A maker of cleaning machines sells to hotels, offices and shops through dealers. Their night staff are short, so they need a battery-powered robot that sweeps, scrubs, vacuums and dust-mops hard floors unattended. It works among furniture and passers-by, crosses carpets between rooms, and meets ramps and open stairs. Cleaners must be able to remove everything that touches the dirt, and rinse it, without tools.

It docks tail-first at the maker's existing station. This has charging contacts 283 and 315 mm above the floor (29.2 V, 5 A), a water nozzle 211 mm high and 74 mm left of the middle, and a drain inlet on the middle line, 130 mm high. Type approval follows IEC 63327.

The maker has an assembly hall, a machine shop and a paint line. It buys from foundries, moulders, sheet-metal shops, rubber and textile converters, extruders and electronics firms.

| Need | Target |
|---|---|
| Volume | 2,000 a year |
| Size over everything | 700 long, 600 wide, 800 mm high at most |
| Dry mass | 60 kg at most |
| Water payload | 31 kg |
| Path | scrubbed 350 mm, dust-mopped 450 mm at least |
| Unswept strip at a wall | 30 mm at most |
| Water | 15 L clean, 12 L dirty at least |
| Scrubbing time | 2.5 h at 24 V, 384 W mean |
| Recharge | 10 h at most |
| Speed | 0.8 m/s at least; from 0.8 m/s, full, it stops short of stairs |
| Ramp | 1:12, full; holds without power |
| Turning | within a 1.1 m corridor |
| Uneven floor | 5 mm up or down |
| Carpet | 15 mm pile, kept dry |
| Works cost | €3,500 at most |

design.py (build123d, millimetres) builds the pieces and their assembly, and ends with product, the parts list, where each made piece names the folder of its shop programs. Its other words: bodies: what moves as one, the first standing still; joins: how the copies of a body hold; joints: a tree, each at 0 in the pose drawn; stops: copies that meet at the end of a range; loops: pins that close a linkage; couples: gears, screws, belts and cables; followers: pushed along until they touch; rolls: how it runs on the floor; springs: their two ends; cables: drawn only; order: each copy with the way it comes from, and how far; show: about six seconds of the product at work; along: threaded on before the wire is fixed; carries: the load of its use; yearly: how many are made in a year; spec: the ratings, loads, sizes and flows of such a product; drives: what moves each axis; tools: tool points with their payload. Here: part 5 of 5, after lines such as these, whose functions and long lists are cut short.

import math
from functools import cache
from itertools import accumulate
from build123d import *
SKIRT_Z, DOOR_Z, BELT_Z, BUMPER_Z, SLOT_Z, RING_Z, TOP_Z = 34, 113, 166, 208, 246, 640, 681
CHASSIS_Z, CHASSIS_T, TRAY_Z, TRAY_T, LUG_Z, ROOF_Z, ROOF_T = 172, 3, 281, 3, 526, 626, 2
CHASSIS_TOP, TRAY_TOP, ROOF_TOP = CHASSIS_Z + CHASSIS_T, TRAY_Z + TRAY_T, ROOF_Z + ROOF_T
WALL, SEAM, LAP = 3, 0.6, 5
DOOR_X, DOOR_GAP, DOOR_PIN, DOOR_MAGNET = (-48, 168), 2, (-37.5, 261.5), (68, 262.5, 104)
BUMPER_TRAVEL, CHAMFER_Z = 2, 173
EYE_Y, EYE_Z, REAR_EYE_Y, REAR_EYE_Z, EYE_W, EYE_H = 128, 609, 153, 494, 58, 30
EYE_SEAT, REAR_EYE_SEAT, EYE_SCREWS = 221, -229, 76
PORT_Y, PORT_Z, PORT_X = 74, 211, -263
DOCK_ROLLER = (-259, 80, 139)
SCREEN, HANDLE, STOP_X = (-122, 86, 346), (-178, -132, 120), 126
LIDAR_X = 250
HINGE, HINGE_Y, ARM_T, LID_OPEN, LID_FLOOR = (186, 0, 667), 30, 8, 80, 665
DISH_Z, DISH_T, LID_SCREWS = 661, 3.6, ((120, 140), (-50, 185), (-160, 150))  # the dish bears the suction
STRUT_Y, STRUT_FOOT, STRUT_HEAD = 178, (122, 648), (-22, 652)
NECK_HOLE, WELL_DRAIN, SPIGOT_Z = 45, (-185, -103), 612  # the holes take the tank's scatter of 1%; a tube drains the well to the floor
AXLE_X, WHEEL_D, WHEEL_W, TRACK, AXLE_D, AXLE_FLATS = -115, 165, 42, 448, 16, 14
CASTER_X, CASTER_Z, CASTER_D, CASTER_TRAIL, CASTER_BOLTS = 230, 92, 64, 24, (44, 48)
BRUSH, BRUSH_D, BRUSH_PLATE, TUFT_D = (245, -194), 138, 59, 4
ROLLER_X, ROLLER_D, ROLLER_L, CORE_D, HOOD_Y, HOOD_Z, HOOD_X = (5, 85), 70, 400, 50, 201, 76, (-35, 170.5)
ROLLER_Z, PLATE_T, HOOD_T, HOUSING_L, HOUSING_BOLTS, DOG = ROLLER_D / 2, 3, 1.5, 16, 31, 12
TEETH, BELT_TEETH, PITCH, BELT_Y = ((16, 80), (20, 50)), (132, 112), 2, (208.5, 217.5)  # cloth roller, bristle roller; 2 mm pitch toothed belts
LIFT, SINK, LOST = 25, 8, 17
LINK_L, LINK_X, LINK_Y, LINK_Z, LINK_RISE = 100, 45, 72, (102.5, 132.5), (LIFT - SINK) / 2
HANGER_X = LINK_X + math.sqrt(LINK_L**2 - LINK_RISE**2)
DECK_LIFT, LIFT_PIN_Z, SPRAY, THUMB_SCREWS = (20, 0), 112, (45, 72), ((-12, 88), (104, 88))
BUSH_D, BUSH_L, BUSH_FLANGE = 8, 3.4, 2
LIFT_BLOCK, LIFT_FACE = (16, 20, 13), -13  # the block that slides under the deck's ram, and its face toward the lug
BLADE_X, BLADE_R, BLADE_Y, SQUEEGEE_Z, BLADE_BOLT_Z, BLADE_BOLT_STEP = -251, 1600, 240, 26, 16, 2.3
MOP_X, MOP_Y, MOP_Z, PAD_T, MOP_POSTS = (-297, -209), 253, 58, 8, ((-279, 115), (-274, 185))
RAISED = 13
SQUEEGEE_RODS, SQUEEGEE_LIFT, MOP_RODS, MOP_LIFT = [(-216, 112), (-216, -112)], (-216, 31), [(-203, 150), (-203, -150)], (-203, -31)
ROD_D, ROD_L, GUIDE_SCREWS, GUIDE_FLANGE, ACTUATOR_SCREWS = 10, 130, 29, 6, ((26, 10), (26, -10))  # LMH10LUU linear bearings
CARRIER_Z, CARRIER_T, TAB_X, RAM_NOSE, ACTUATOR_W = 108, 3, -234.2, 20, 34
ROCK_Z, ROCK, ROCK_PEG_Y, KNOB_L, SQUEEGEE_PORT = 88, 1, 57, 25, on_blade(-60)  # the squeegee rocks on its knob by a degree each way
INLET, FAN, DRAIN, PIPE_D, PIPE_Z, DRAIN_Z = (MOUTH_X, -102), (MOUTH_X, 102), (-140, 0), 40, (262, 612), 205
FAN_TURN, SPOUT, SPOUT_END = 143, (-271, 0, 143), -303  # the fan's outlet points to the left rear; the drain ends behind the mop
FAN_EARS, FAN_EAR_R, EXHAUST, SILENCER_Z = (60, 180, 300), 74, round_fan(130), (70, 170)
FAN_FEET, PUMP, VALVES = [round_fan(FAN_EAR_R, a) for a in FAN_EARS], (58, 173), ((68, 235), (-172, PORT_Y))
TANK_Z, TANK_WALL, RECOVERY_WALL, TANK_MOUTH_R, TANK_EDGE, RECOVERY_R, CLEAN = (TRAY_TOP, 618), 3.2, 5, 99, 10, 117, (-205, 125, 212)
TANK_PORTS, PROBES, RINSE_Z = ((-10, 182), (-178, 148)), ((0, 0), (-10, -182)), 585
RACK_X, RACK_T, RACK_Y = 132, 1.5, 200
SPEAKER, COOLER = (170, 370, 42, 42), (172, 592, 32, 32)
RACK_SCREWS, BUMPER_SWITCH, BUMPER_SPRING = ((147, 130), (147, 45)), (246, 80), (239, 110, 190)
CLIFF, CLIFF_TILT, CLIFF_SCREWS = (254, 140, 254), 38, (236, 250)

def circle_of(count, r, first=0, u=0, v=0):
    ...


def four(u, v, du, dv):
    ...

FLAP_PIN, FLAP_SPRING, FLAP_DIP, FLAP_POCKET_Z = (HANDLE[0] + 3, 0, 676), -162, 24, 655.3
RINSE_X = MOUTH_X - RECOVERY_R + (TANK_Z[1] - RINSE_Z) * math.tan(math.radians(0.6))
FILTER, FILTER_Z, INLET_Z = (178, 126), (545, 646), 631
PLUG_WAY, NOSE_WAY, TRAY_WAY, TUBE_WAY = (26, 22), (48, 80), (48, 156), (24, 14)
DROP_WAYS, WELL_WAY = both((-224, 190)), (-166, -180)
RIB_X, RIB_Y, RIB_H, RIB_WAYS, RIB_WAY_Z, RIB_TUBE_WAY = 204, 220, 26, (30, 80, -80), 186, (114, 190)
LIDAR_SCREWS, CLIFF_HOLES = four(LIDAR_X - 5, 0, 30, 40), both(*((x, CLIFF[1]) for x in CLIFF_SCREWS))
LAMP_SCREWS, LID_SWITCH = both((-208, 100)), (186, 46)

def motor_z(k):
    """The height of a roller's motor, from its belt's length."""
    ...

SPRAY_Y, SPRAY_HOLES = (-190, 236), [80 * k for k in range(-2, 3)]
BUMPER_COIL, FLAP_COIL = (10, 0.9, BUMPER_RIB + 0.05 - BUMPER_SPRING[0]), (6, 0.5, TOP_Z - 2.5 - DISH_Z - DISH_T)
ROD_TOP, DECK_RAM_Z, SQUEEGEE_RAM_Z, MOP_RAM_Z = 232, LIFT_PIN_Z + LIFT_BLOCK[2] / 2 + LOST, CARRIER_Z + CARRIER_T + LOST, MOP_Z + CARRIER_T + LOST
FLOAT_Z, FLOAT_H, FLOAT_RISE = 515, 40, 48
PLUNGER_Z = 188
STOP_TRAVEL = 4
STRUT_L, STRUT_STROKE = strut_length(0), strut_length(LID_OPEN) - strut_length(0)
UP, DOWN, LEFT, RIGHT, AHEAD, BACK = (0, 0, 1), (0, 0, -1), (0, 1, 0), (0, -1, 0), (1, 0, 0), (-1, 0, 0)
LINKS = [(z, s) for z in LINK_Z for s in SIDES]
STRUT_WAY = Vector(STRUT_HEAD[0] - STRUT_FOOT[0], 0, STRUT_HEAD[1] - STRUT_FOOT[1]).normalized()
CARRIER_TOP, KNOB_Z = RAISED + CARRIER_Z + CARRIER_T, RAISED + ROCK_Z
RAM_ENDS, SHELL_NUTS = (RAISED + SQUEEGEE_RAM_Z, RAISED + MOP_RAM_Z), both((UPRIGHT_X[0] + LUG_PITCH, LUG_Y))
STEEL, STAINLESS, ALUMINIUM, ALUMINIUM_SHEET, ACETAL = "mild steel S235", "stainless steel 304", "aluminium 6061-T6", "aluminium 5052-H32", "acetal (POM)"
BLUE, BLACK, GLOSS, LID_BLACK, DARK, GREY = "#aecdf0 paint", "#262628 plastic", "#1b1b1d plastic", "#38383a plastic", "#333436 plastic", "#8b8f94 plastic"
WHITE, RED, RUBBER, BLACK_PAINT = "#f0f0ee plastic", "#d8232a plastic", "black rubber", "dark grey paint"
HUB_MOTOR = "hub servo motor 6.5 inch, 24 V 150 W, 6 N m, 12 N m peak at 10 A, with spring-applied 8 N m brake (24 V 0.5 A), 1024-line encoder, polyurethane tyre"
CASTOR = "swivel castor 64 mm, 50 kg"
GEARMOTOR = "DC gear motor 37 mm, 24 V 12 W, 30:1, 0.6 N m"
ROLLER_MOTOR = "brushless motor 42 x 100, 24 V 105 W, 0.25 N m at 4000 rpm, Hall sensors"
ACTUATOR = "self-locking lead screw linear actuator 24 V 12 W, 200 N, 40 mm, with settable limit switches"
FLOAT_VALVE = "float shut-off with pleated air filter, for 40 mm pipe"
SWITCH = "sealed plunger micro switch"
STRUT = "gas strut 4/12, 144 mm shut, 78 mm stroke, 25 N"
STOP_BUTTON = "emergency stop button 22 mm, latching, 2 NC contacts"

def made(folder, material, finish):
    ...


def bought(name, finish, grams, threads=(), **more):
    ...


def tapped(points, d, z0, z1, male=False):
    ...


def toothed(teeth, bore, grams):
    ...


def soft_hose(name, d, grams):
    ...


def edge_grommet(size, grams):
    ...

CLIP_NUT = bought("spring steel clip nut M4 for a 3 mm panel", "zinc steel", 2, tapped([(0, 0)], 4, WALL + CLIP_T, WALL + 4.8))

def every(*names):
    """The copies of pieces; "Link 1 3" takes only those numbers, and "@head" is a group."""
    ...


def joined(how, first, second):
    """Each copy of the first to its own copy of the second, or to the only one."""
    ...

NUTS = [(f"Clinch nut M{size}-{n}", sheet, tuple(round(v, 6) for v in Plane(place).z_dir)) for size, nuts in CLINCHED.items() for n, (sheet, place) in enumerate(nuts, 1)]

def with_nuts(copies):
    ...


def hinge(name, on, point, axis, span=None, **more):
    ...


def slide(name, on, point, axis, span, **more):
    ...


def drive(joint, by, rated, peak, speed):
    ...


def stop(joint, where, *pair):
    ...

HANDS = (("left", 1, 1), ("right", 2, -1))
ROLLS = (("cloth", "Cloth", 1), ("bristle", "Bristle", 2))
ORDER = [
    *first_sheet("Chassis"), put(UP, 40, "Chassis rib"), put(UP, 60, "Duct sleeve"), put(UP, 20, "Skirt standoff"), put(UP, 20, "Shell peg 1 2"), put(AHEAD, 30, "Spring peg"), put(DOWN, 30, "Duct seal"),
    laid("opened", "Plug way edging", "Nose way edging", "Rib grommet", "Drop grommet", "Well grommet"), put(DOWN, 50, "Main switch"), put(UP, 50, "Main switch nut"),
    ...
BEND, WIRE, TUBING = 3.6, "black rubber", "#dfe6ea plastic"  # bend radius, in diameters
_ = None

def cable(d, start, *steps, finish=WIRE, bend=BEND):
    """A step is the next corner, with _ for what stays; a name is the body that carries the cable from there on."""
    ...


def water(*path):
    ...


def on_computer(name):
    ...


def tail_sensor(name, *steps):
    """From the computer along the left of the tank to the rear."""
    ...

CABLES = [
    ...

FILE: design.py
    cable(3, on_computer("left sonar"), (_, _, EYE_Z), (EYE_SEAT - 16, _, _)),
    cable(3, on_computer("right sonar"), (_, _, 614), (_, -EYE_Y, _), (EYE_SEAT - 16, _, _)),
    cable(3, on_computer("lid switch"), (208, _, _), (_, 43, 642), (LID_SWITCH[0] + 6, _, _)),
    cable(3, on_computer("cooler"), (_, 180, _), (172, RACK_Y - 7, 545), (_, _, COOLER[1] - 20)),
    cable(3, on_computer("speaker"), (_, _, 431), (_, -160, _), (SPEAKER[0], -184.5, 420), (_, _, SPEAKER[1] + 14)),
    cable(4, on_computer("screen"), (200, _, _), (_, 5, _), (_, _, 606), (150, _, _), (_, _, 645), "lid", (149, 24, 658.5), (122, 19, 659), (98, _, 673), (SCREEN[1] + 4.5, _, _)),
    tail_sensor("left rear sonar", (_, REAR_EYE_Y, _), (_, _, REAR_EYE_Z + EYE_H / 2)),
    tail_sensor("rear camera", (_, 40, _), (-233.5, 0, _), (_, _, REAR_EYE_Z + 10)),
    tail_sensor("right rear sonar", (_, -REAR_EYE_Y, _), (_, _, REAR_EYE_Z + EYE_H / 2)),
    tail_sensor("light", (_, 120, _), (-210, 80, _), (_, _, ROOF_Z - 6)),
    tail_sensor("dock", (_, 20, _), (-228, _, 600), (_, _, 655.6)),
    # Water: tank, pump, valve, spray bar; fill port, three-way valve, tank or rinse nozzle; from the lid's well to the floor
    water((*TANK_PORTS[0], TANK_Z[0] - 12), (_, _, CHASSIS_TOP + 24), (PUMP[0] - 38, _, _)),
    water((PUMP[0] + 34, PUMP[1] + 11, CHASSIS_TOP + 15), (RIB_TUBE_WAY[0] + 1.5, _, _), (_, VALVES[0][1], _), (VALVES[0][0] + 18, VALVES[0][1], _)),
    water((VALVES[0][0] - 18, VALVES[0][1], CHASSIS_TOP + 15), (27, _, _), (_, _, 152), "deck", (SPRAY[0], SPRAY_Y[1] + 4, 105), (_, _, SPRAY[1] + 16)),
    water((PORT_X + 22, PORT_Y, PORT_Z), (VALVES[1][0] - 18, _, _)),
    water((VALVES[1][0], PORT_Y + 12, PORT_Z), (_, 115, _), (*TANK_PORTS[1], _), (_, _, TANK_Z[0] - 12)),
    water((VALVES[1][0] + 18, PORT_Y, PORT_Z), (-132, _, _), (_, 62, 258), (-227, _, _), (_, _, 310), (-214, 56, 420), (_, _, RINSE_Z), (_, 0, _), (RINSE_X - 12.15, _, _)),
    cable(10, (*WELL_DRAIN, SPIGOT_Z), (_, _, 440), (-224, _, 370), (_, -135, 290), (_, -140, 255), (*WELL_WAY, 225), (_, _, 120), finish=TUBING),
]

product = {
    "name": "Floor scrubbing robot",
    "yearly": 2000,
    # Screws in tapped holes and clinch nuts have a locking patch, which their names leave out
    "pieces": {
        # Frame
        "Chassis": made("chassis", STEEL, BLACK_PAINT),
        "Chassis rib": made("chassis_rib", STEEL, BLACK_PAINT),
        "Rib grommet": bought("cable grommet 12 x 2", RUBBER, 1, material="rubber EPDM"),
        "Drop grommet": bought("cable grommet 12 x 3", RUBBER, 1, material="rubber EPDM"),
        "Well grommet": bought("cable grommet 15 x 3", RUBBER, 1, material="rubber EPDM"),
        "Clinch nut M3": {"bought": "CLINCH M3"},
        "Clinch nut M4": {"bought": "CLINCH M4"},
        "Clinch nut M5": {"bought": "CLINCH M5"},
        "Duct sleeve": made("duct_sleeve", STEEL, BLACK_PAINT),
        "Duct seal": made("duct_seal", "rubber EPDM", RUBBER),
        "Post": made("post", STEEL, BLACK_PAINT),
        "Post screw": {"bought": "ISO7380 M4x8"},
        "Tray": made("tray", ALUMINIUM_SHEET, "aluminium"),
        "Tray screw": {"bought": "ISO7380 M4x8"},
        "Plug way edging": edge_grommet(PLUG_WAY, 1),
        "Nose way edging": edge_grommet(NOSE_WAY, 4),
        "Tray edging": edge_grommet(TRAY_WAY, 6),
        "Upright": made("upright", ALUMINIUM_SHEET, "aluminium"),
        "Upright screw": {"bought": "ISO7380 M4x8"},
        "Side web": made("side_web", ALUMINIUM_SHEET, "aluminium"),
        "Web screw": {"bought": "ISO7380 M4x8"},
        "Roof": made("roof", STEEL, BLACK_PAINT),
        "Roof screw": {"bought": "ISO7380 M4x8"},
        "Roof grommet": bought("cable grommet 26 x 2", RUBBER, 2, material="rubber EPDM"),
        "Rack": made("rack", ALUMINIUM_SHEET, "aluminium"),
        "Rack foot screw": {"bought": "ISO7380 M3x8"},
        "Rack head screw": {"bought": "ISO7380 M3x6"},
        "Battery cradle": made("battery_cradle", ALUMINIUM_SHEET, "aluminium"),
        "Cradle screw": {"bought": "ISO7380 M4x8", "finish": "stainless steel"},
        "Battery": bought("lithium-ion battery pack 24 V 40 Ah 960 Wh, 60 A, with fuse, protection board, thermistor and on-off input", "#2f4f8f plastic", 8000),
        "Battery cord grip": bought("cord grip boot for 7 mm cable", RUBBER, 1, material="TPE"),
        "Main switch": bought("sealed latching push button 19 mm, on-off", "stainless steel", 22, [{"male": True, "d": 19, "pitch": 1, "from": [0, 0, 0], "to": [0, 0, 14]}]),
        "Main switch nut": bought("panel nut M19 x 1", "stainless steel", 3, [{"male": False, "d": 19, "pitch": 1, "from": [0, 0, 0], "to": [0, 0, 3]}]),
        "Battery pad": made("battery_pad", "foam", RUBBER),
        # Wheels and caster
        "Axle block": made("axle_block", ALUMINIUM, "aluminium"),
        "Block bolt": {"bought": "ISO4762 M8x16"},
        "Axle cap": made("axle_cap", STAINLESS, "stainless steel"),
        "Cap bolt": {"bought": "ISO4762 M6x18"},
        "Hub stator": bought(HUB_MOTOR, "steel", 1900),
        "Hub rotor": bought(HUB_MOTOR, DARK, 1150),
        "Tyre": bought(HUB_MOTOR, RUBBER, 350, material="polyurethane"),
        "Caster bracket": made("caster_bracket", STEEL, BLACK_PAINT),
        "Caster bracket screw": {"bought": "ISO7380 M5x10"},
        "Caster plate": bought(CASTOR, "zinc steel", 110),
        "Caster fork": bought(CASTOR, "blackened steel", 130),
        "Caster wheel": bought(CASTOR, RUBBER, 90, material="polyurethane"),
        "Caster screw": {"bought": "ISO7380 M5x10"},
        # Side brush
        "Brush bracket": made("brush_bracket", STEEL, BLACK_PAINT),
        "Brush bracket screw": {"bought": "ISO7380 M4x10"},
        "Brush motor": bought(GEARMOTOR, "steel", 230, tapped(circle_of(4, 15.5, 45), 3, 0, 7)),
        "Brush shaft": bought(GEARMOTOR, "steel", 20),
        "Brush motor screw": {"bought": "ISO7380 M3x8", "finish": "stainless steel"},
        "Brush dog": made("brush_dog", "free-cutting steel 11SMnPb30", "zinc steel"),
        "Dog screw": {"bought": "ISO4026 M3x3", "finish": "stainless steel"},
        "Side brush": bought("side brush 138 mm, nylon tufts on a hub with hexagon socket and magnet", BLACK, 70, material="PA6"),
        # Roller deck
        "Deck hood": made("deck_hood", STAINLESS, "stainless steel"),
        "Drive plate": made("drive_plate", STAINLESS, "stainless steel"),
        "Idle rail": made("idle_rail", STAINLESS, "stainless steel"),
        "Partition": made("partition", STAINLESS, "stainless steel"),
        "Spray bar": made("spray_bar", STAINLESS, "stainless steel"),
        "Spray plug": {"bought": "ISO4026 M5x6", "finish": "stainless steel"},
        "Spray elbow": bought("silicone elbow, 8 to 6 mm tube", RUBBER, 4, material="silicone"),
        "Saddle": made("saddle", STAINLESS, "stainless steel"),
        "Lift lug": made("lift_lug", STAINLESS, "stainless steel"),
        "Deck tube": made("deck_tube", STAINLESS, "stainless steel"),
        "Hanger": made("hanger", STAINLESS, "stainless steel"),
        "Hanger screw": {"bought": "ISO7380 M5x10"},
        "Link": made("link", STAINLESS, "stainless steel"),
        "Deck bush": made("pivot_bush", ACETAL, WHITE),
        "Deck bush screw": {"bought": "ISO7380 M4x16", "finish": "stainless steel"},
        "Hanger bush": made("pivot_bush", ACETAL, WHITE),
        "Hanger bush screw": {"bought": "ISO7380 M4x16", "finish": "stainless steel"},
        "Deck bush nut": {"bought": "ISO10511 M4", "finish": "stainless steel"},
        "Hanger bush nut": {"bought": "ISO10511 M4", "finish": "stainless steel"},
        "Lift block": made("lift_block", "brass C360", "brass"),
        "Lift block screw": bought("shoulder screw ISO 7379 8 x 30, M6", "stainless steel", 19, tapped([(0, 0)], 6, 0, -11, True)),
        "Lift bush": made("pivot_bush", ACETAL, WHITE),
        "Lift bush screw": {"bought": "ISO7380 M4x12", "finish": "stainless steel"},
        "End cap": made("end_cap", STAINLESS, "stainless steel"),
        "Thumb screw": bought("knurled thumb screw M4 x 8", "stainless steel", 11, tapped([(0, 0)], 4, 0, -8, True)),
        "Cap pin": bought("bullet-nosed locating pin 6 x 22, M4", "stainless steel", 5, tapped([(0, 0)], 4, 0, -6, True)),
        "Side flap": made("side_flap", "rubber NR", RUBBER),
        "Flap screw": {"bought": "ISO7380 M3x6", "finish": "stainless steel"},
        "Rear flap": bought("extruded rubber lip with a channel for 1.5 mm sheet, 400 long", RUBBER, 26, material="rubber EPDM"),
        "Bearing housing": made("bearing_housing", ALUMINIUM, "aluminium"),
        "Housing screw": {"bought": "ISO7380 M4x10", "finish": "stainless steel"},
        "Outer ring": {"bought": "BEARING 608", "finish": "stainless steel"},
        "Inner ring": {"bought": "BEARING 608", "finish": "stainless steel"},
        "Drive shaft": made("drive_shaft", "stainless steel 303", "stainless steel"),
        "Idle shaft": made("idle_shaft", "stainless steel 303", "stainless steel"),
        "Shaft clip": {"bought": "DIN6799 7", "finish": "stainless steel"},
        "Thrust washer": bought("nylon thrust washer 38 x 18 x 0.6", WHITE, 1, material="PA6"),
        "Roller core": made("roller_core", ALUMINIUM, "aluminium"),
        "Roller plug": made("roller_plug", ALUMINIUM, "aluminium"),
        "Cloth sleeve": bought("microfibre roller sleeve 70 x 400", "#c9d3dc fabric", 120, material="fabric"),
        "Bristle sleeve": bought("nylon bristle roller sleeve 70 x 400", BLACK, 220, material="PA6"),
        "Roller motor": bought(ROLLER_MOTOR, DARK, 640, tapped(four(0, 0, 31, 31), 3, 0, -7)),
        "Roller rotor": bought(ROLLER_MOTOR, "steel", 170),
        "Motor screw": {"bought": "ISO7380 M3x8", "finish": "stainless steel"},
        "Cloth pinion": toothed(TEETH[0][0], 5, 5),
        "Bristle pinion": toothed(TEETH[1][0], 5, 6),
        "Cloth pulley": toothed(TEETH[0][1], 8, 62),
        "Bristle pulley": toothed(TEETH[1][1], 8, 26),
        "Pulley screw": {"bought": "ISO4026 M3x4", "finish": "stainless steel"},
        "Cloth belt": bought("toothed belt 264-2GT-9", RUBBER, 5, material="rubber"),
        "Bristle belt": bought("toothed belt 224-2GT-9", RUBBER, 4, material="rubber"),
        "Guard post": bought("hexagon spacer M4 x 25, male-female", "stainless steel", 7, tapped([(0, 0)], 4, 25, 15) + tapped([(0, 0)], 4, 0, -6, True)),
        "Belt guard": made("belt_guard", ALUMINIUM_SHEET, "aluminium"),
        "Guard screw": {"bought": "ISO7380 M4x8", "finish": "stainless steel"},
        "Dust box": made("dust_box", "ABS", "#e3b81e plastic"),
        "Pickup lip": bought("extruded rubber lip with a channel, 372 long", RUBBER, 42, material="rubber EPDM"),
        # Lifts, squeegee and mop
        "Actuator": bought(ACTUATOR, DARK, 230, tapped(ACTUATOR_SCREWS, 4, 0, 9)),
        "Deck ram": bought(ACTUATOR, "stainless steel", 50, tapped([(0, 0)], 6, DECK_RAM_Z, DECK_RAM_Z + 14)),
        "Squeegee ram": bought(ACTUATOR, "stainless steel", 50, tapped([(0, 0)], 6, SQUEEGEE_RAM_Z, SQUEEGEE_RAM_Z + 14)),
        "Mop ram": bought(ACTUATOR, "stainless steel", 70, tapped([(0, 0)], 6, MOP_RAM_Z, MOP_RAM_Z + 14)),
        "Unit screw": {"bought": "ISO7380 M4x10"},
        "Guide bush": bought("flanged linear ball bearing LMH10LUU, stainless, sealed", "stainless steel", 85),
        "Guide screw": {"bought": "ISO7380 M4x16"},
        "Guide nut": {"bought": "ISO10511 M4"},
        "Guide rod": bought("hardened and ground stainless linear shaft 10 h6 x 130, one end tapped M5", "stainless steel", 78, tapped([(0, 0)], 5, 0, 12)),
        "Float screw": bought("shoulder screw ISO 7379 8 x 20, M6", "stainless steel", 15, tapped([(0, 0)], 6, 0, -11, True)),
        "Squeegee spring": made("squeegee_spring", STAINLESS, "stainless steel"),
        "Squeegee carrier": made("squeegee_carrier", STAINLESS, "stainless steel"),
        "Rock peg": {"bought": "ISO4762 M4x6", "finish": "stainless steel"},
        "Squeegee knob": bought("stainless shoulder screw 8 x 25, M6, with a fluted plastic knob", BLACK, 16, tapped([(0, 0)], 6, 0, -8, True)),
        "Squeegee cuff": bought("rubber offset cuff for 32 mm tube", RUBBER, 26, material="rubber EPDM"),
        "Squeegee body": made("squeegee_body", "PA6-GF30", BLACK),
        "Squeegee tube": made("squeegee_tube", STAINLESS, "stainless steel"),
        "Squeegee screw": {"bought": "ISO7380 M5x12", "finish": "stainless steel"},
        "Front blade": made("front_blade", "rubber NR", "#1f8a8a rubber"),
        "Rear blade": made("rear_blade", "rubber NR", "#1f8a8a rubber"),
        "Front strip": made("front_strip", STAINLESS, "stainless steel"),
        "Rear strip": made("rear_strip", STAINLESS, "stainless steel"),
        "Blade spacer": bought("round spacer 7 x 4.3 x 12", "stainless steel", 2),
        "Blade bolt": {"bought": "ISO7380 M4x30", "finish": "stainless steel"},
        "Mop bar": made("mop_bar", STEEL, BLACK_PAINT),
        "Mop hood": made("mop_hood", "ABS", BLACK),
        "Mop screw": {"bought": "ISO7380 M5x12", "finish": "stainless steel"},
        "Mop post": bought("hexagon spacer M4 x 45, female", "stainless steel", 13, tapped([(0, 0)], 4, 0, 10) + tapped([(0, 0)], 4, 45, 35)),
        "Mop post screw": {"bought": "ISO7380 M4x10"},
        "Mop thumb screw": bought("flat knurled thumb screw DIN 653 M4 x 14", "blackened steel", 7, tapped([(0, 0)], 4, 0, -14, True)),
        "Pad carrier": made("pad_carrier", ALUMINIUM_SHEET, "dark grey paint"),
        "Carrier screw": {"bought": "ISO7380 M4x8", "finish": "stainless steel"},
        "Mop pad": made("mop_pad", "felt", "#8fa3c8 fabric"),
        # Air and water
        "Isolator": bought("rubber buffer 15 x 12, M4 male-female", RUBBER, 7, tapped([(0, 0)], 4, 12, 5) + tapped([(0, 0)], 4, 0, -6, True)),
        "Suction fan": bought("brushless bypass suction fan 24 V 250 W, 15 kPa, with its driver and a speed input", "aluminium", 1150),
        "Fan screw": {"bought": "ISO7380 M4x8"},
        "Silencer": made("silencer", "PVC", GREY),
        "Silencer liner": bought("open-cell acoustic foam tube 39 x 28", RUBBER, 2, material="foam"),
        "Silencer plug": bought("end plug with a drip hole for 42 mm tube", BLACK, 6, material="TPE"),
        "Exhaust hose": soft_hose("exhaust hose with cuffs, 38 mm", 43, 36),
        "Pipe seal": bought("EPDM socket seal for 40 mm pipe", RUBBER, 4, material="rubber EPDM"),
        "Drain seal": bought("EPDM socket seal for 20 mm pipe", RUBBER, 2, material="rubber EPDM"),
        "Diverter": bought("three-way suction diverter with motorised flap, 32 mm, 24 V 3 W", GREY, 260, tapped([(-22, 0), (22, 0)], 4, CHASSIS_TOP, 184)),
        "Squeegee hose": soft_hose("suction hose with cuffs, 38 mm", 43, 55),
        "Deck hose": soft_hose("suction hose with cuffs, 38 mm, short", 43, 42),
        "Drain valve": bought("motorised angle ball valve DN15, 24 V 5 W", GREY, 240, tapped([(-14, 0), (14, 0)], 4, CHASSIS_TOP, 184)),
        "Drain hose": soft_hose("drain hose 19 mm", 24, 32),
        "Drain spout": bought("hose elbow 19 mm", BLACK, 6, material="PP"),
        "Hose clamp": bought("worm-drive hose clamp 32-50 x 9", "stainless steel", 20),
        "Drain clamp": bought("worm-drive hose clamp 16-27 x 9", "stainless steel", 16),
        "Pump": bought("diaphragm water pump 24 V 6 W, 50 to 300 mL/min", BLACK, 160, tapped([(-22, 0), (22, 0)], 4, 0, 8)),
        "Spray valve": bought("solenoid water valve 24 V 3 W for 6 mm tube", WHITE, 75, tapped([(-10, 0), (10, 0)], 4, 0, 9)),
        "Rinse valve": bought("three-way solenoid water valve 24 V 3 W for 6 mm tube", WHITE, 90, tapped([(-10, 0), (10, 0)], 4, 0, 9)),
        "Clean tank": made("clean_tank", "HDPE", "#dfe6ea plastic"),
        "Recovery tank": made("recovery_tank", "HDPE", BLACK),
        "Pipe grommet": bought("tank grommet for 40 mm pipe", RUBBER, 8, material="rubber EPDM"),
        "Drain grommet": bought("tank grommet for 20 mm pipe", RUBBER, 4, material="rubber EPDM"),
        "Standpipe": made("standpipe", "PVC", GREY),
        "Drain pipe": made("drain_pipe", "PVC", GREY),
        "Tank fitting": bought("push-in tank connector with strainer, for 6 mm tube", BLACK, 7, material="TPE"),
        "Rinse nozzle": bought("push-in tank rinse nozzle, for 6 mm tube", BLACK, 7, material="TPE"),
        "Clean probe": bought("push-in capacitive level probe 325 mm, 5 V", BLACK, 34, material="TPE"),
        "Recovery probe": bought("push-in capacitive level probe 250 mm, 5 V", BLACK, 28, material="TPE"),
        "Mouth seal": bought("EPDM bulb edge seal for a 5 mm wall, bonded into a ring", RUBBER, 95, material="rubber EPDM"),
        "Lid gasket": made("lid_gasket", "foam", RUBBER),
        "Neck gasket": made("neck_gasket", "foam", RUBBER),
        "Neck grommet": bought("diaphragm grommet 45 x 3 for 40 mm pipe", RUBBER, 3, material="rubber EPDM"),
        "Head grommet": bought("sealing grommet 26 x 3 for two cables", RUBBER, 3, material="rubber EPDM"),
        "Tank rim": made("tank_rim", "PP", BLACK),
        "Rim screw": {"bought": "ISO7380 M4x14", "finish": "stainless steel"},
        "Filter box": made("filter_box", "PP", WHITE),
        "Filter lid": made("filter_lid", "PP", WHITE),
        "Dust bag": bought("fleece dust bag 1.4 L with a rubber collar", "#f0f0ee fabric", 18, material="fabric"),
        "Inlet elbow": bought("rubber elbow for 40 mm pipe", RUBBER, 45, material="rubber EPDM"),
        "Float cage": bought(FLOAT_VALVE, BLACK, 60, material="PP"),
        "Float collar": bought(FLOAT_VALVE, RUBBER, 7, material="rubber EPDM"),
        "Float": bought(FLOAT_VALVE, WHITE, 15, material="PP"),
        "Fill cap": made("fill_cap", "TPE", RUBBER),
        "Fill valve": bought("brass bulkhead check valve M16 x 1.5, for 6 mm tube", "brass", 55, [{"male": True, "d": 16, "pitch": 1.5, "from": [0, 0, 0], "to": [0, 0, -14]}]),
        "Fill valve nut": {"bought": "ISO4035 M16x1.5", "finish": "stainless steel"},
        # Electronics and sensors
        "Computer": bought("navigation computer 12 V 25 W with Wi-Fi, 4G, CAN and inertial unit", "aluminium", 620),
        "Wheel driver": bought("dual hub servo driver 24 V, 2 x 10 A, two brake outputs, stop input, CAN", DARK, 380),
        "Brush driver": bought("cleaning motor driver 24 V, 2 x 10 A brushless, 9 small outputs of 3 A together, fan speed output, stop input, CAN", DARK, 340),
        "Box screw": {"bought": "ISO7380 M3x6"},
        "Wheel cord grip": bought("self-adhesive stand-off cord grip for two 8 mm cables", BLACK, 4, material="PA6"),
        "Deck cord grip": bought("self-adhesive stand-off cord grip for 6 mm cable", BLACK, 3, material="PA6"),
        "Board standoff": {"bought": "STANDOFF M3x8"},
        "Power board": made("power_board", "FR4", "green"),
        "Board screw": {"bought": "ISO7380 M3x8"},
        "Speaker": bought("loudspeaker 50 mm, 4 ohm 5 W", BLACK, 60),
        "Speaker screw": {"bought": "ISO7380 M3x6"},
        "Cooling fan": bought("fan 40 x 10, 12 V 1 W", BLACK, 15),
        "Cooler screw": {"bought": "ISO7380 M3x14"},
        "Lidar": bought("planar lidar 270 degrees, 12 V 2 W, Ethernet", "#101012 plastic", 160, tapped([(x - LIDAR_X, y) for x, y in LIDAR_SCREWS], 3, TRAY_Z, TRAY_Z - 7)),
        "Lidar screw": {"bought": "ISO7380 M3x8"},
        "Depth camera": bought("depth camera 5 V 2 W, USB", "#4a4d52 plastic", 55),
        "Brow camera screw": {"bought": "TAPPING 2.9x9.5"},
        "Bumper camera screw": {"bought": "TAPPING 2.9x9.5"},
        "Front sonar": bought("ultrasonic ranger 5 V, front", "#38393c plastic", 24),
        "Front sonar screw": {"bought": "TAPPING 2.9x9.5"},
        "Rear sonar": bought("ultrasonic ranger 5 V, rear", "#38393c plastic", 26),
        "Rear sonar screw": {"bought": "TAPPING 2.9x9.5"},
        "Camera": bought("camera module 5 V 1 W, USB", "#3d4a5c plastic", 12),
        "Front camera screw": {"bought": "TAPPING 2.9x9.5"},
        "Rear camera screw": {"bought": "TAPPING 2.9x9.5"},
        "Dock sensor": bought("infrared docking receiver 5 V", "#38393c plastic", 14, material="PC"),
        "Light bar": bought("red LED light bar 12 V 3 W", WHITE, 25),
        "Light screw": {"bought": "ISO7380 M3x10"},
        "Cliff sensor": bought("infrared time-of-flight cliff sensor 5 V, 100 Hz, angled", BLACK, 14, tapped([(x, 0) for x in CLIFF_SCREWS], 3, TRAY_Z, TRAY_Z - 7)),
        "Cliff screw": {"bought": "ISO7380 M3x8"},
        "Drop sensor": bought("infrared drop sensor 5 V", BLACK, 9),
        "Carpet sensor": bought("ultrasonic carpet sensor 5 V", BLACK, 9),
        "Sensor screw": {"bought": "ISO7380 M3x6"},
        "Bumper switch": bought(SWITCH, BLACK, 7),
        "Switch plunger": bought(SWITCH, RED, 1),
        "Switch screw": {"bought": "ISO7380 M3x6"},
        "Lid switch": bought("inductive lid sensor 12 V", BLACK, 10),
        "Lid switch screw": {"bought": "ISO7380 M3x6"},
        "Charging strip": made("charging_strip", "copper", "nickel"),
        "Strip stud": {"bought": "STUD M4x12"},
        "Strip nut": {"bought": "ISO4032 M4", "finish": "stainless steel"},
        # Skin
        "Bumper": made("bumper", "ABS", BLACK),
        "Bumper foam": bought("self-adhesive closed-cell foam strip 15 x 90, 500 long", RUBBER, 100, material="foam"),
        "Bumper bush": made("pivot_bush", ACETAL, WHITE),
        "Bumper screw": {"bought": "TAPPING 4.2x16"},
        "Bumper spring": made("bumper_spring", STAINLESS, "stainless steel"),
        "Spring peg": {"bought": "ISO4762 M4x6"},
        "Slot cover": made("slot_cover", "ABS", BLACK),
        "Cover screw": {"bought": "ISO7380 M4x45"},
        "Cover side screw": {"bought": "ISO7380 M3x8"},
        "Skirt standoff": {"bought": "STANDOFF M4x10"},
        "Skirt screw": {"bought": "ISO7380 M4x10"},
        "Left skirt": made("left_skirt", "ABS", BLACK),
        "Right skirt": made("right_skirt", "ABS", BLACK),
        "Tail skirt": made("tail_skirt", "ABS", BLACK),
        "Left door": made("left_door", "ABS", BLACK),
        "Right door": made("right_door", "ABS", BLACK),
        "Door pin": made("door_pin", "stainless steel 303", "stainless steel"),
        "Door clip": {"bought": "DIN6799 2.3"},
        "Skirt magnet": {"bought": "MAGNET 8x2"},
        "Door magnet": {"bought": "MAGNET 8x2"},
        "Dock roller": made("dock_roller", ACETAL, DARK),
        "Roller axle": bought("shoulder screw 6 x 16, M4", "blackened steel", 7, tapped([(0, 0)], 4, 0, -9, True)),
        "Roller nut": {"bought": "ISO10511 M4"},
        "Shell peg": {"bought": "ISO4762 M4x6"},
        "Panel peg": {"bought": "ISO4762 M4x6"},
        "Shell nut": CLIP_NUT,
        "Front shell screw": {"bought": "ISO7380 M4x12"},
        "Panel nut": CLIP_NUT,
        "Panel screw": {"bought": "ISO7380 M4x12"},
        "Front shell": made("front_shell", "ABS", BLUE),
        "Left panel": made("left_panel", "ABS", BLUE),
        "Right panel": made("right_panel", "ABS", BLUE),
        "Rear shell": made("rear_shell", "ABS", BLUE),
        "Shell screw": {"bought": "ISO7380 M4x8"},
        "Top ring": made("top_ring", "ABS", BLUE),
        "Visor": made("visor", "ABS", GLOSS),
        "Left band": made("left_band", "ABS", GLOSS),
        "Right band": made("right_band", "ABS", GLOSS),
        "Tail band": made("tail_band", "ABS", GLOSS),
        "Tail lens": made("tail_lens", "PC", RED),
        "Band screw": {"bought": "TAPPING 2.9x13"},
        # Lid
        "Hinge base": made("hinge_base", STAINLESS, "stainless steel"),
        "Hinge screw": {"bought": "ISO7380 M4x8"},
        "Hinge arm": made("hinge_arm", ALUMINIUM_SHEET, "black anodised aluminium"),
        "Hinge pin": made("hinge_pin", "stainless steel 303", "stainless steel"),
        "Hinge clip": {"bought": "DIN6799 4"},
        "Strut foot": made("strut_foot", STAINLESS, "stainless steel"),
        "Strut foot screw": {"bought": "ISO7380 M4x14"},
        "Strut head": made("strut_head", STAINLESS, "stainless steel"),
        "Strut cylinder": bought(STRUT, "blackened steel", 38),
        "Strut rod": bought(STRUT, "chrome", 14),
        "Foot bush": made("pivot_bush", ACETAL, WHITE),
        "Foot bush screw": {"bought": "ISO7380 M4x14"},
        "Head bush": made("pivot_bush", ACETAL, WHITE),
        "Head bush screw": {"bought": "ISO7380 M4x14"},
        "Foot bush nut": {"bought": "ISO10511 M4"},
        "Head bush nut": {"bought": "ISO10511 M4"},
        "Lid tray": made("lid_tray", "ABS", BLACK),
        "Arm screw": {"bought": "ISO7380 M4x10"},
        "Strut head screw": {"bought": "ISO7380 M4x8"},
        "Lid skin": made("lid_skin", "ABS", LID_BLACK),
        "Lid screw": {"bought": "TAPPING 2.9x9.5"},
        "Handle": made("handle", "ABS", LID_BLACK),
        "Handle spring": made("handle_spring", STAINLESS, "stainless steel"),
        "Touchscreen": bought("touchscreen 15.6 inch with cover glass, 12 V 9 W", "#303134 plastic", 850),
        "Stop body": bought(STOP_BUTTON, GLOSS, 18, [{"male": True, "d": 22, "pitch": 1, "from": [0, 0, 0], "to": [0, 0, -18]}]),
        "Stop head": bought(STOP_BUTTON, RED, 8),
        "Stop block": bought(STOP_BUTTON, BLACK, 22, [{"male": False, "d": 22, "pitch": 1, "from": [0, 0, -WALL], "to": [0, 0, -18]}]),
    },
    "bodies": {body: with_nuts(copies) for body, copies in {
        "frame": every("Chassis"),
        **{f"{hand} wheel": every(f"Hub rotor {n}", f"Tyre {n}") for hand, n, s in HANDS},
        "caster swivel": every("Caster fork"),
        "caster wheel": every("Caster wheel"),
        "side brush": every("Brush shaft", "Brush dog", "Dog screw", "Side brush"),
        "deck lift": every("Deck ram", "Lift block screw"),
        "deck float": every("Lift block", "Lift bush", "Lift bush screw"),
        **{f"link {n}": every(f"Link {n}") for n in (1, 2, 3, 4)},
        "deck": every("Deck hood", "Drive plate", "Idle rail", "Partition", "Spray bar", "Spray plug", "Spray elbow", "Saddle", "Lift lug", "Deck tube", "Deck bush", "Deck bush screw", "Deck bush nut", "Thrust washer", "End cap", "Thumb screw",
                      "Bearing housing", "Housing screw", "Outer ring", "Roller motor", "Motor screw", "Cloth belt", "Bristle belt", "Guard post", "Belt guard", "Guard screw", "Cap pin", "Side flap", "Flap screw", "Rear flap"),
        **{f"{roll} roller": every(f"Drive shaft {n}", f"Idle shaft {n}", f"Inner ring {n} {n + 2} {n + 4} {n + 6}", f"Shaft clip {n} {n + 2}", f"Roller core {n}", f"Roller plug {n} {n + 2}", f"{name} sleeve", f"{name} pulley", f"Pulley screw {n + 2}") for roll, name, n in ROLLS},
        **{f"{roll} rotor": every(f"Roller rotor {n}", f"{name} pinion", f"Pulley screw {n}") for roll, name, n in ROLLS},
        "dust box": every("Dust box", "Pickup lip"),
        "squeegee lift": every("Squeegee ram", "Float screw 1"),
        "squeegee float": every("Squeegee carrier", "Squeegee tube", "Squeegee screw", "Guide rod 1 2", "Rock peg", "Squeegee knob"),
        "squeegee rock": every("Squeegee body", "Squeegee cuff", "Front blade", "Rear blade", "Front strip", "Rear strip", "Blade spacer", "Blade bolt"),
        "pad lift": every("Mop ram", "Float screw 2"),
        "pad float": every("Mop bar", "Mop hood", "Mop screw", "Guide rod 3 4", "Mop post", "Mop thumb screw", "Mop post screw", "Pad carrier", "Carrier screw", "Mop pad"),
        "bumper": every("Bumper", "Bumper foam", "Bumper bush", "Bumper screw", "Depth camera 2", "Bumper camera screw"),
        **{f"{hand} switch": every(f"Switch plunger {n}") for hand, n, s in HANDS},
        **{f"{hand} door": every(f"{hand.title()} door", f"Door magnet {n}") for hand, n, s in HANDS},
        **{f"{hand} dock roller": every(f"Dock roller {n}") for hand, n, s in HANDS},
        "float": every("Float"),
        "lid": every("Lid tray", "Lid gasket", "Lid skin", "Lid screw", "Head bush nut", "Hinge arm", "Arm screw", "Strut head", "Strut head screw", "Head bush", "Head bush screw", "Touchscreen", "Stop body", "Stop block"),
        "handle": every("Handle"),
        "stop button": every("Stop head"),
        **{f"{hand} strut": every(f"Strut cylinder {n}") for hand, n, s in HANDS},
        **{f"{hand} strut rod": every(f"Strut rod {n}") for hand, n, s in HANDS},
    }.items()},
    "joins": [
        # TIG welds
        *joined("weld", "Duct sleeve", "Chassis"), *joined("weld", "Chassis rib", "Chassis"), *joined("weld", "Squeegee tube", "Squeegee carrier"),
        *(join for name in ("Drive plate", "Idle rail", "Partition", "Spray bar", "Saddle", "Lift lug", "Deck tube") for join in joined("weld", name, "Deck hood")),
        # Clinched into sheet
        *([nut, sheet, "press"] for nut, sheet, way in NUTS),
        *joined("press", "Skirt standoff", "Chassis"), *joined("press", "Board standoff", "Rack"), *joined("press", "Strip stud 1 2", "Charging strip 1"), *joined("press", "Strip stud 3 4", "Charging strip 2"),
        # The bearings have transition fits, drawn at their nominal size; shoulders, plates and clips locate them
        *joined("press", "Outer ring 1 2 3 4", "Bearing housing 1 2"), *joined("press", "Outer ring 5 6 7 8", "Bearing housing 3 4"),
        *joined("press", "Inner ring 1 2 3 4", "Drive shaft"), *joined("press", "Inner ring 5 6 7 8", "Idle shaft"),
        # Pushed onto spigots and into grommets
        *joined("press", "Duct seal", "Duct sleeve"), *joined("press", "Squeegee hose", "Duct sleeve 1"), *joined("press", "Deck hose", "Duct sleeve 2"), *joined("press", "Squeegee hose", "Diverter"), *joined("press", "Deck hose", "Diverter"),
        *joined("press", "Drain hose", "Drain valve"), *joined("press", "Silencer liner", "Silencer"), *joined("press", "Spray elbow", "Spray bar"),
        *joined("press", "Exhaust hose", "Suction fan"), *joined("press", "Exhaust hose", "Duct sleeve 3"), *joined("press", "Silencer plug", "Silencer"), *joined("press", "Drain spout", "Drain hose"),
        *joined("press", "Pipe seal 1", "Diverter"), *joined("press", "Pipe seal 2", "Suction fan"), *joined("press", "Standpipe", "Pipe seal"), *joined("press", "Drain seal", "Drain valve"), *joined("press", "Drain pipe", "Drain seal"),
        *joined("press", "Squeegee cuff", "Squeegee body"), *joined("press", "Dust bag", "Inlet elbow"),
        *joined("press", "Pipe grommet", "Recovery tank"), *joined("press", "Drain grommet", "Recovery tank"), *joined("press", "Standpipe", "Pipe grommet"), *joined("press", "Drain pipe", "Drain grommet"),
        *joined("press", "Tank fitting", "Clean tank"), *joined("press", "Rinse nozzle", "Recovery tank"), *joined("press", "Recovery probe", "Recovery tank"), *joined("press", "Clean probe", "Clean tank"),
        *joined("press", "Inlet elbow", "Standpipe 1"), *joined("press", "Float collar", "Standpipe 2"), *joined("press", "Fill cap", "Clean tank"), *joined("press", "Neck gasket", "Clean tank"),
        *joined("clamp", "Hose clamp 1 3", "Squeegee hose"), *joined("clamp", "Hose clamp 2 4", "Deck hose"), *joined("clamp", "Hose clamp 5 6", "Exhaust hose"), *joined("clamp", "Drain clamp", "Drain hose"),
        *joined("clamp", "Panel nut 1 3", "Left panel"), *joined("clamp", "Panel nut 2 4", "Right panel"), *joined("clamp", "Shell nut", "Front shell"),
        *joined("glue", "Mop pad", "Pad carrier"),  # hook-and-loop tape
        # Adhesive and bonding tape
        *joined("glue", "Thrust washer", "Bearing housing"), *joined("glue", "Pickup lip", "Dust box"), *joined("glue", "Battery cord grip", "Battery"), *joined("glue", "Wheel cord grip", "Rack"), *joined("glue", "Deck cord grip", "Actuator 1"),
        *joined("glue", "Roller plug", "Roller core"), *joined("glue", "Cloth sleeve", "Roller core 1"), *joined("glue", "Bristle sleeve", "Roller core 2"), *joined("glue", "Rear flap", "Deck hood"),
        *joined("glue", "Silencer", "Duct sleeve 3"), *joined("glue", "Battery pad", "Battery"), *joined("glue", "Tail lens", "Tail band"), *joined("glue", "Dock sensor", "Top ring"),
        *joined("glue", "Bumper foam", "Bumper"), *joined("glue", "Touchscreen", "Lid skin"), *joined("glue", "Lid gasket", "Lid tray"),
        *(join for hand, n, s in HANDS for join in joined("glue", f"Skirt magnet {n}", f"{hand.title()} skirt") + joined("glue", f"Door magnet {n}", f"{hand.title()} door")),
        *joined("magnet", "Side brush", "Brush dog"), *joined("rests", "Filter box", "Tank rim"), *joined("rests", "Filter lid", "Filter box"),
    ],
    "joints": [
        *(hinge(f"{hand} wheel", "frame", (AXLE_X, s * TRACK / 2, WHEEL_D / 2), LEFT) for hand, n, s in HANDS),
        hinge("caster swivel", "frame", (CASTER_X, 0, CASTER_Z - 8), UP),
        hinge("caster wheel", "caster swivel", (CASTER_X - CASTER_TRAIL, 0, CASTER_D / 2), LEFT),
        hinge("side brush", "frame", (*BRUSH, BRUSH_PLATE), UP),
        slide("deck lift", "frame", (*DECK_LIFT, CHASSIS_TOP + 30), UP, [-SINK, LIFT], after={"deck float": 0}),
        slide("deck float", "deck lift", (*DECK_LIFT, LIFT_PIN_Z), UP, [0, LOST], holds_by="load"),  # the floor bears it

        *(hinge(f"link {n}", "frame", (HANGER_X, s * (LINK_Y + BUSH_L / 2), z + LINK_RISE), LEFT) for n, (z, s) in enumerate(LINKS, 1)),
        hinge("deck", "link 1", (LINK_X, LINK_Y + BUSH_L / 2, LINK_Z[0]), LEFT),
        *(hinge(f"{roll} roller", "deck", (ROLLER_X[n - 1], 0, ROLLER_Z), LEFT) for roll, name, n in ROLLS),
        *(hinge(f"{roll} rotor", "deck", (ROLLER_X[n - 1], HOOD_Y - 6, motor_z(n - 1)), LEFT) for roll, name, n in ROLLS),
        slide("squeegee lift", "frame", (*SQUEEGEE_LIFT, CHASSIS_TOP + 20), UP, [-SINK - RAISED, LIFT - RAISED]),
        slide("squeegee float", "squeegee lift", (*SQUEEGEE_LIFT, CARRIER_TOP - CARRIER_T / 2), UP, [0, LOST]),
        hinge("squeegee rock", "squeegee float", (TAB_X - KNOB_L / 2, 0, KNOB_Z), AHEAD, [-ROCK, ROCK], holds_by="load"),  # the floor levels it
        slide("pad lift", "frame", (*MOP_LIFT, CHASSIS_TOP + 20), UP, [-SINK - RAISED, LIFT - RAISED]),
        slide("pad float", "pad lift", (*MOP_LIFT, RAISED + MOP_Z + CARRIER_T / 2), UP, [0, LOST], holds_by="load"),  # the floor bears it
        slide("bumper", "frame", (200, 0, CHASSIS_TOP), BACK, [0, BUMPER_TRAVEL]),
        *(slide(f"{hand} switch", "frame", (BUMPER_SWITCH[0] + 8, s * BUMPER_SWITCH[1], PLUNGER_Z), AHEAD, [-4, 0.5]) for hand, n, s in HANDS),
        *(hinge(f"{hand} door", "frame", (DOOR_PIN[0], s * DOOR_PIN[1], 70), (0, 0, s), [0, 90], holds_by="hand") for hand, n, s in HANDS),  # magnets hold it shut
        slide("dust box", "deck", (147, 0, 40), RIGHT, [0, 410], comes_out=True, after={"right door": 90}),
        *(hinge(f"{hand} dock roller", "frame", (DOCK_ROLLER[0], s * DOCK_ROLLER[1], DOCK_ROLLER[2] + 7), UP) for hand, n, s in HANDS),
        slide("float", "frame", (*FAN, FLOAT_Z + 12), UP, [0, FLOAT_RISE], holds_by="load"),
        hinge("lid", "frame", HINGE, LEFT, [0, LID_OPEN], holds_by=every("Strut cylinder 1", "Strut rod 1")),  # the gas struts' push holds it open; its weight, and at work the suction, hold it shut
        *(hinge(f"{hand} strut", "frame", (STRUT_FOOT[0], s * STRUT_Y, STRUT_FOOT[1]), LEFT) for hand, n, s in HANDS),
        *(slide(f"{hand} strut rod", f"{hand} strut", Vector(STRUT_FOOT[0], s * STRUT_Y, STRUT_FOOT[1]) + STRUT_WAY * (STRUT_L - 16), STRUT_WAY, [0, round(STRUT_STROKE + 0.01, 2)]) for hand, n, s in HANDS),
        hinge("handle", "lid", FLAP_PIN, LEFT, [0, FLAP_DIP]),
        slide("stop button", "lid", (STOP_X, 0, TOP_Z + 10), DOWN, [0, STOP_TRAVEL], holds_by=every("Stop body", "Stop head")),
    ],
    "loops": [
        *({"between": [f"link {n}", "deck"], "at": [LINK_X, s * (LINK_Y + BUSH_L / 2), z], "axis": LEFT} for n, (z, s) in enumerate(LINKS, 1) if n > 1),
        {"between": ["deck", "deck float"], "type": "slot", "at": [DECK_LIFT[0], LIFT_FACE - BUSH_L / 2, LIFT_PIN_Z], "axis": LEFT, "along": AHEAD},
        *({"between": [f"{hand} strut rod", "lid"], "at": [STRUT_HEAD[0], s * STRUT_Y, STRUT_HEAD[1]], "axis": LEFT} for hand, n, s in HANDS),
    ],
    "stops": [
        stop("bumper", 0, "Bumper bush 1", "Chassis"), stop("bumper", BUMPER_TRAVEL, "Bumper bush 1", "Chassis"), stop("lid", 0, "Lid tray", "Tank rim"), stop("lid", LID_OPEN, "Strut rod 1", "Strut cylinder 1"),
        stop("handle", 0, "Handle", "Lid skin"), stop("float", FLOAT_RISE, "Float", "Float cage"), stop("stop button", STOP_TRAVEL, "Stop head", "Stop body"),
        stop("squeegee float", 0, "Squeegee carrier", "Float screw 1"), stop("squeegee float", LOST, "Squeegee carrier", "Squeegee ram"), stop("pad float", 0, "Mop bar", "Float screw 2"), stop("pad float", LOST, "Mop bar", "Mop ram"),
        stop("deck float", 0, "Lift block", "Lift block screw"), stop("deck float", LOST, "Lift block", "Deck ram"),
        *(stop(f"{hand} door", 0, f"{hand.title()} door", f"{hand.title()} skirt") for hand, n, s in HANDS),
    ],
    "couples": [{"follows": f"{roll} rotor", "drive": f"{roll} roller", "between": every(f"{name} pinion", f"{name} pulley"), "belt": f"{name} belt-1"} for roll, name, n in ROLLS],
    "followers": [{"joint": f"{hand} switch", "between": every(f"Switch plunger {n}", "Bumper"), "toward": 1} for hand, n, s in HANDS],
    "springs": [
        *({"copy": f"Bumper spring-{n}", "from": ["frame", [BUMPER_SPRING[0], s * BUMPER_SPRING[1], BUMPER_SPRING[2]]], "to": ["bumper", [BUMPER_SPRING[0] + BUMPER_COIL[2], s * BUMPER_SPRING[1], BUMPER_SPRING[2]]]} for hand, n, s in HANDS),
        {"copy": "Handle spring-1", "from": ["lid", [FLAP_SPRING, 0, DISH_Z + DISH_T]], "to": ["handle", [FLAP_SPRING, 0, TOP_Z - 2.5]]},
        {"copy": "Squeegee spring-1", "from": ["squeegee float", [*SQUEEGEE_LIFT, CARRIER_TOP]], "to": ["squeegee lift", [*SQUEEGEE_LIFT, RAM_ENDS[0] + RAM_NOSE]]},
    ],
    "drives": [
        *(drive(f"{hand} wheel", (f"Hub stator {n}", f"Hub rotor {n}"), 6, 12, 695) | {"brake": True} for hand, n, s in HANDS),
        drive("side brush", ("Brush motor", "Brush shaft"), 0.5, 1.2, 1140),
        drive("cloth roller", ("Roller motor 1", "Roller rotor 1"), 1.2, 2.8, 3000),
        drive("bristle roller", ("Roller motor 2", "Roller rotor 2"), 0.6, 1.5, 9000),
        *(drive(joint, (f"Actuator {n}", ram), 200, 300, 10) for n, (joint, ram) in enumerate((("deck lift", "Deck ram"), ("squeegee lift", "Squeegee ram"), ("pad lift", "Mop ram")), 1)),
    ],
    "rolls": {"along": AHEAD, "wheels": [["left wheel", "Tyre-1"], ["right wheel", "Tyre-2"], ["caster wheel", "Caster wheel-1"]]},
    "tools": [{"on": "Tray-1", "at": [-20, 0, 420], "payload_kg": 31}],  # both tanks full
    "carries": [{"on": ["Tray-1"], "newtons": 305}],
    "cables": CABLES,
    "order": ORDER,
    "show": [
        {"move": {"deck lift": LIFT, "deck float": 0, "squeegee lift": LIFT - RAISED, "pad lift": -RAISED - SINK, "pad float": SINK, "roll": 250, "side brush": 360}, "seconds": 1.3},
        {"move": {"deck lift": -SINK, "deck float": SINK, "squeegee lift": -RAISED - SINK, "squeegee float": SINK, "pad lift": LIFT - RAISED, "pad float": 0, "side brush": 720}, "seconds": 0.9},
        {"move": {"roll": 900, "side brush": 2160, "cloth roller": 1080, "bristle roller": -2160}, "seconds": 2.4, "steady": True},
        {"move": {"lid": LID_OPEN, "right door": 90, "deck lift": 0, "deck float": 0, "pad lift": 0, "squeegee lift": 0, "squeegee float": 0}, "seconds": 1.3},
        {"move": {"lid": 0, "right door": 0}, "seconds": 1},
    ],
    "spec": {
        "size": [616, 540, 715], "grams": 50000, "volts": 24, "watts": 384, "run_hours": 2.5,  # without the side brush, dry; mean power when it scrubs
        "flows": [
            {"of": "air", "in": [*SQUEEGEE_PORT, RAISED + SQUEEGEE_Z + 5], "out": [INLET[0], INLET[1] + 48, INLET_Z], "bore": 16},  # from the squeegee into the recovery tank
            {"of": "air", "in": [*FAN, PIPE_Z[1] - 3], "out": [*EXHAUST, SILENCER_Z[0] + 40], "bore": 25},  # from the tank through the fan into the silencer
            {"of": "water", "in": [*DRAIN, TANK_Z[0] + 3], "out": [SPOUT_END + 3, *SPOUT[1:]], "bore": 12},  # the drain
        ],
    },
}
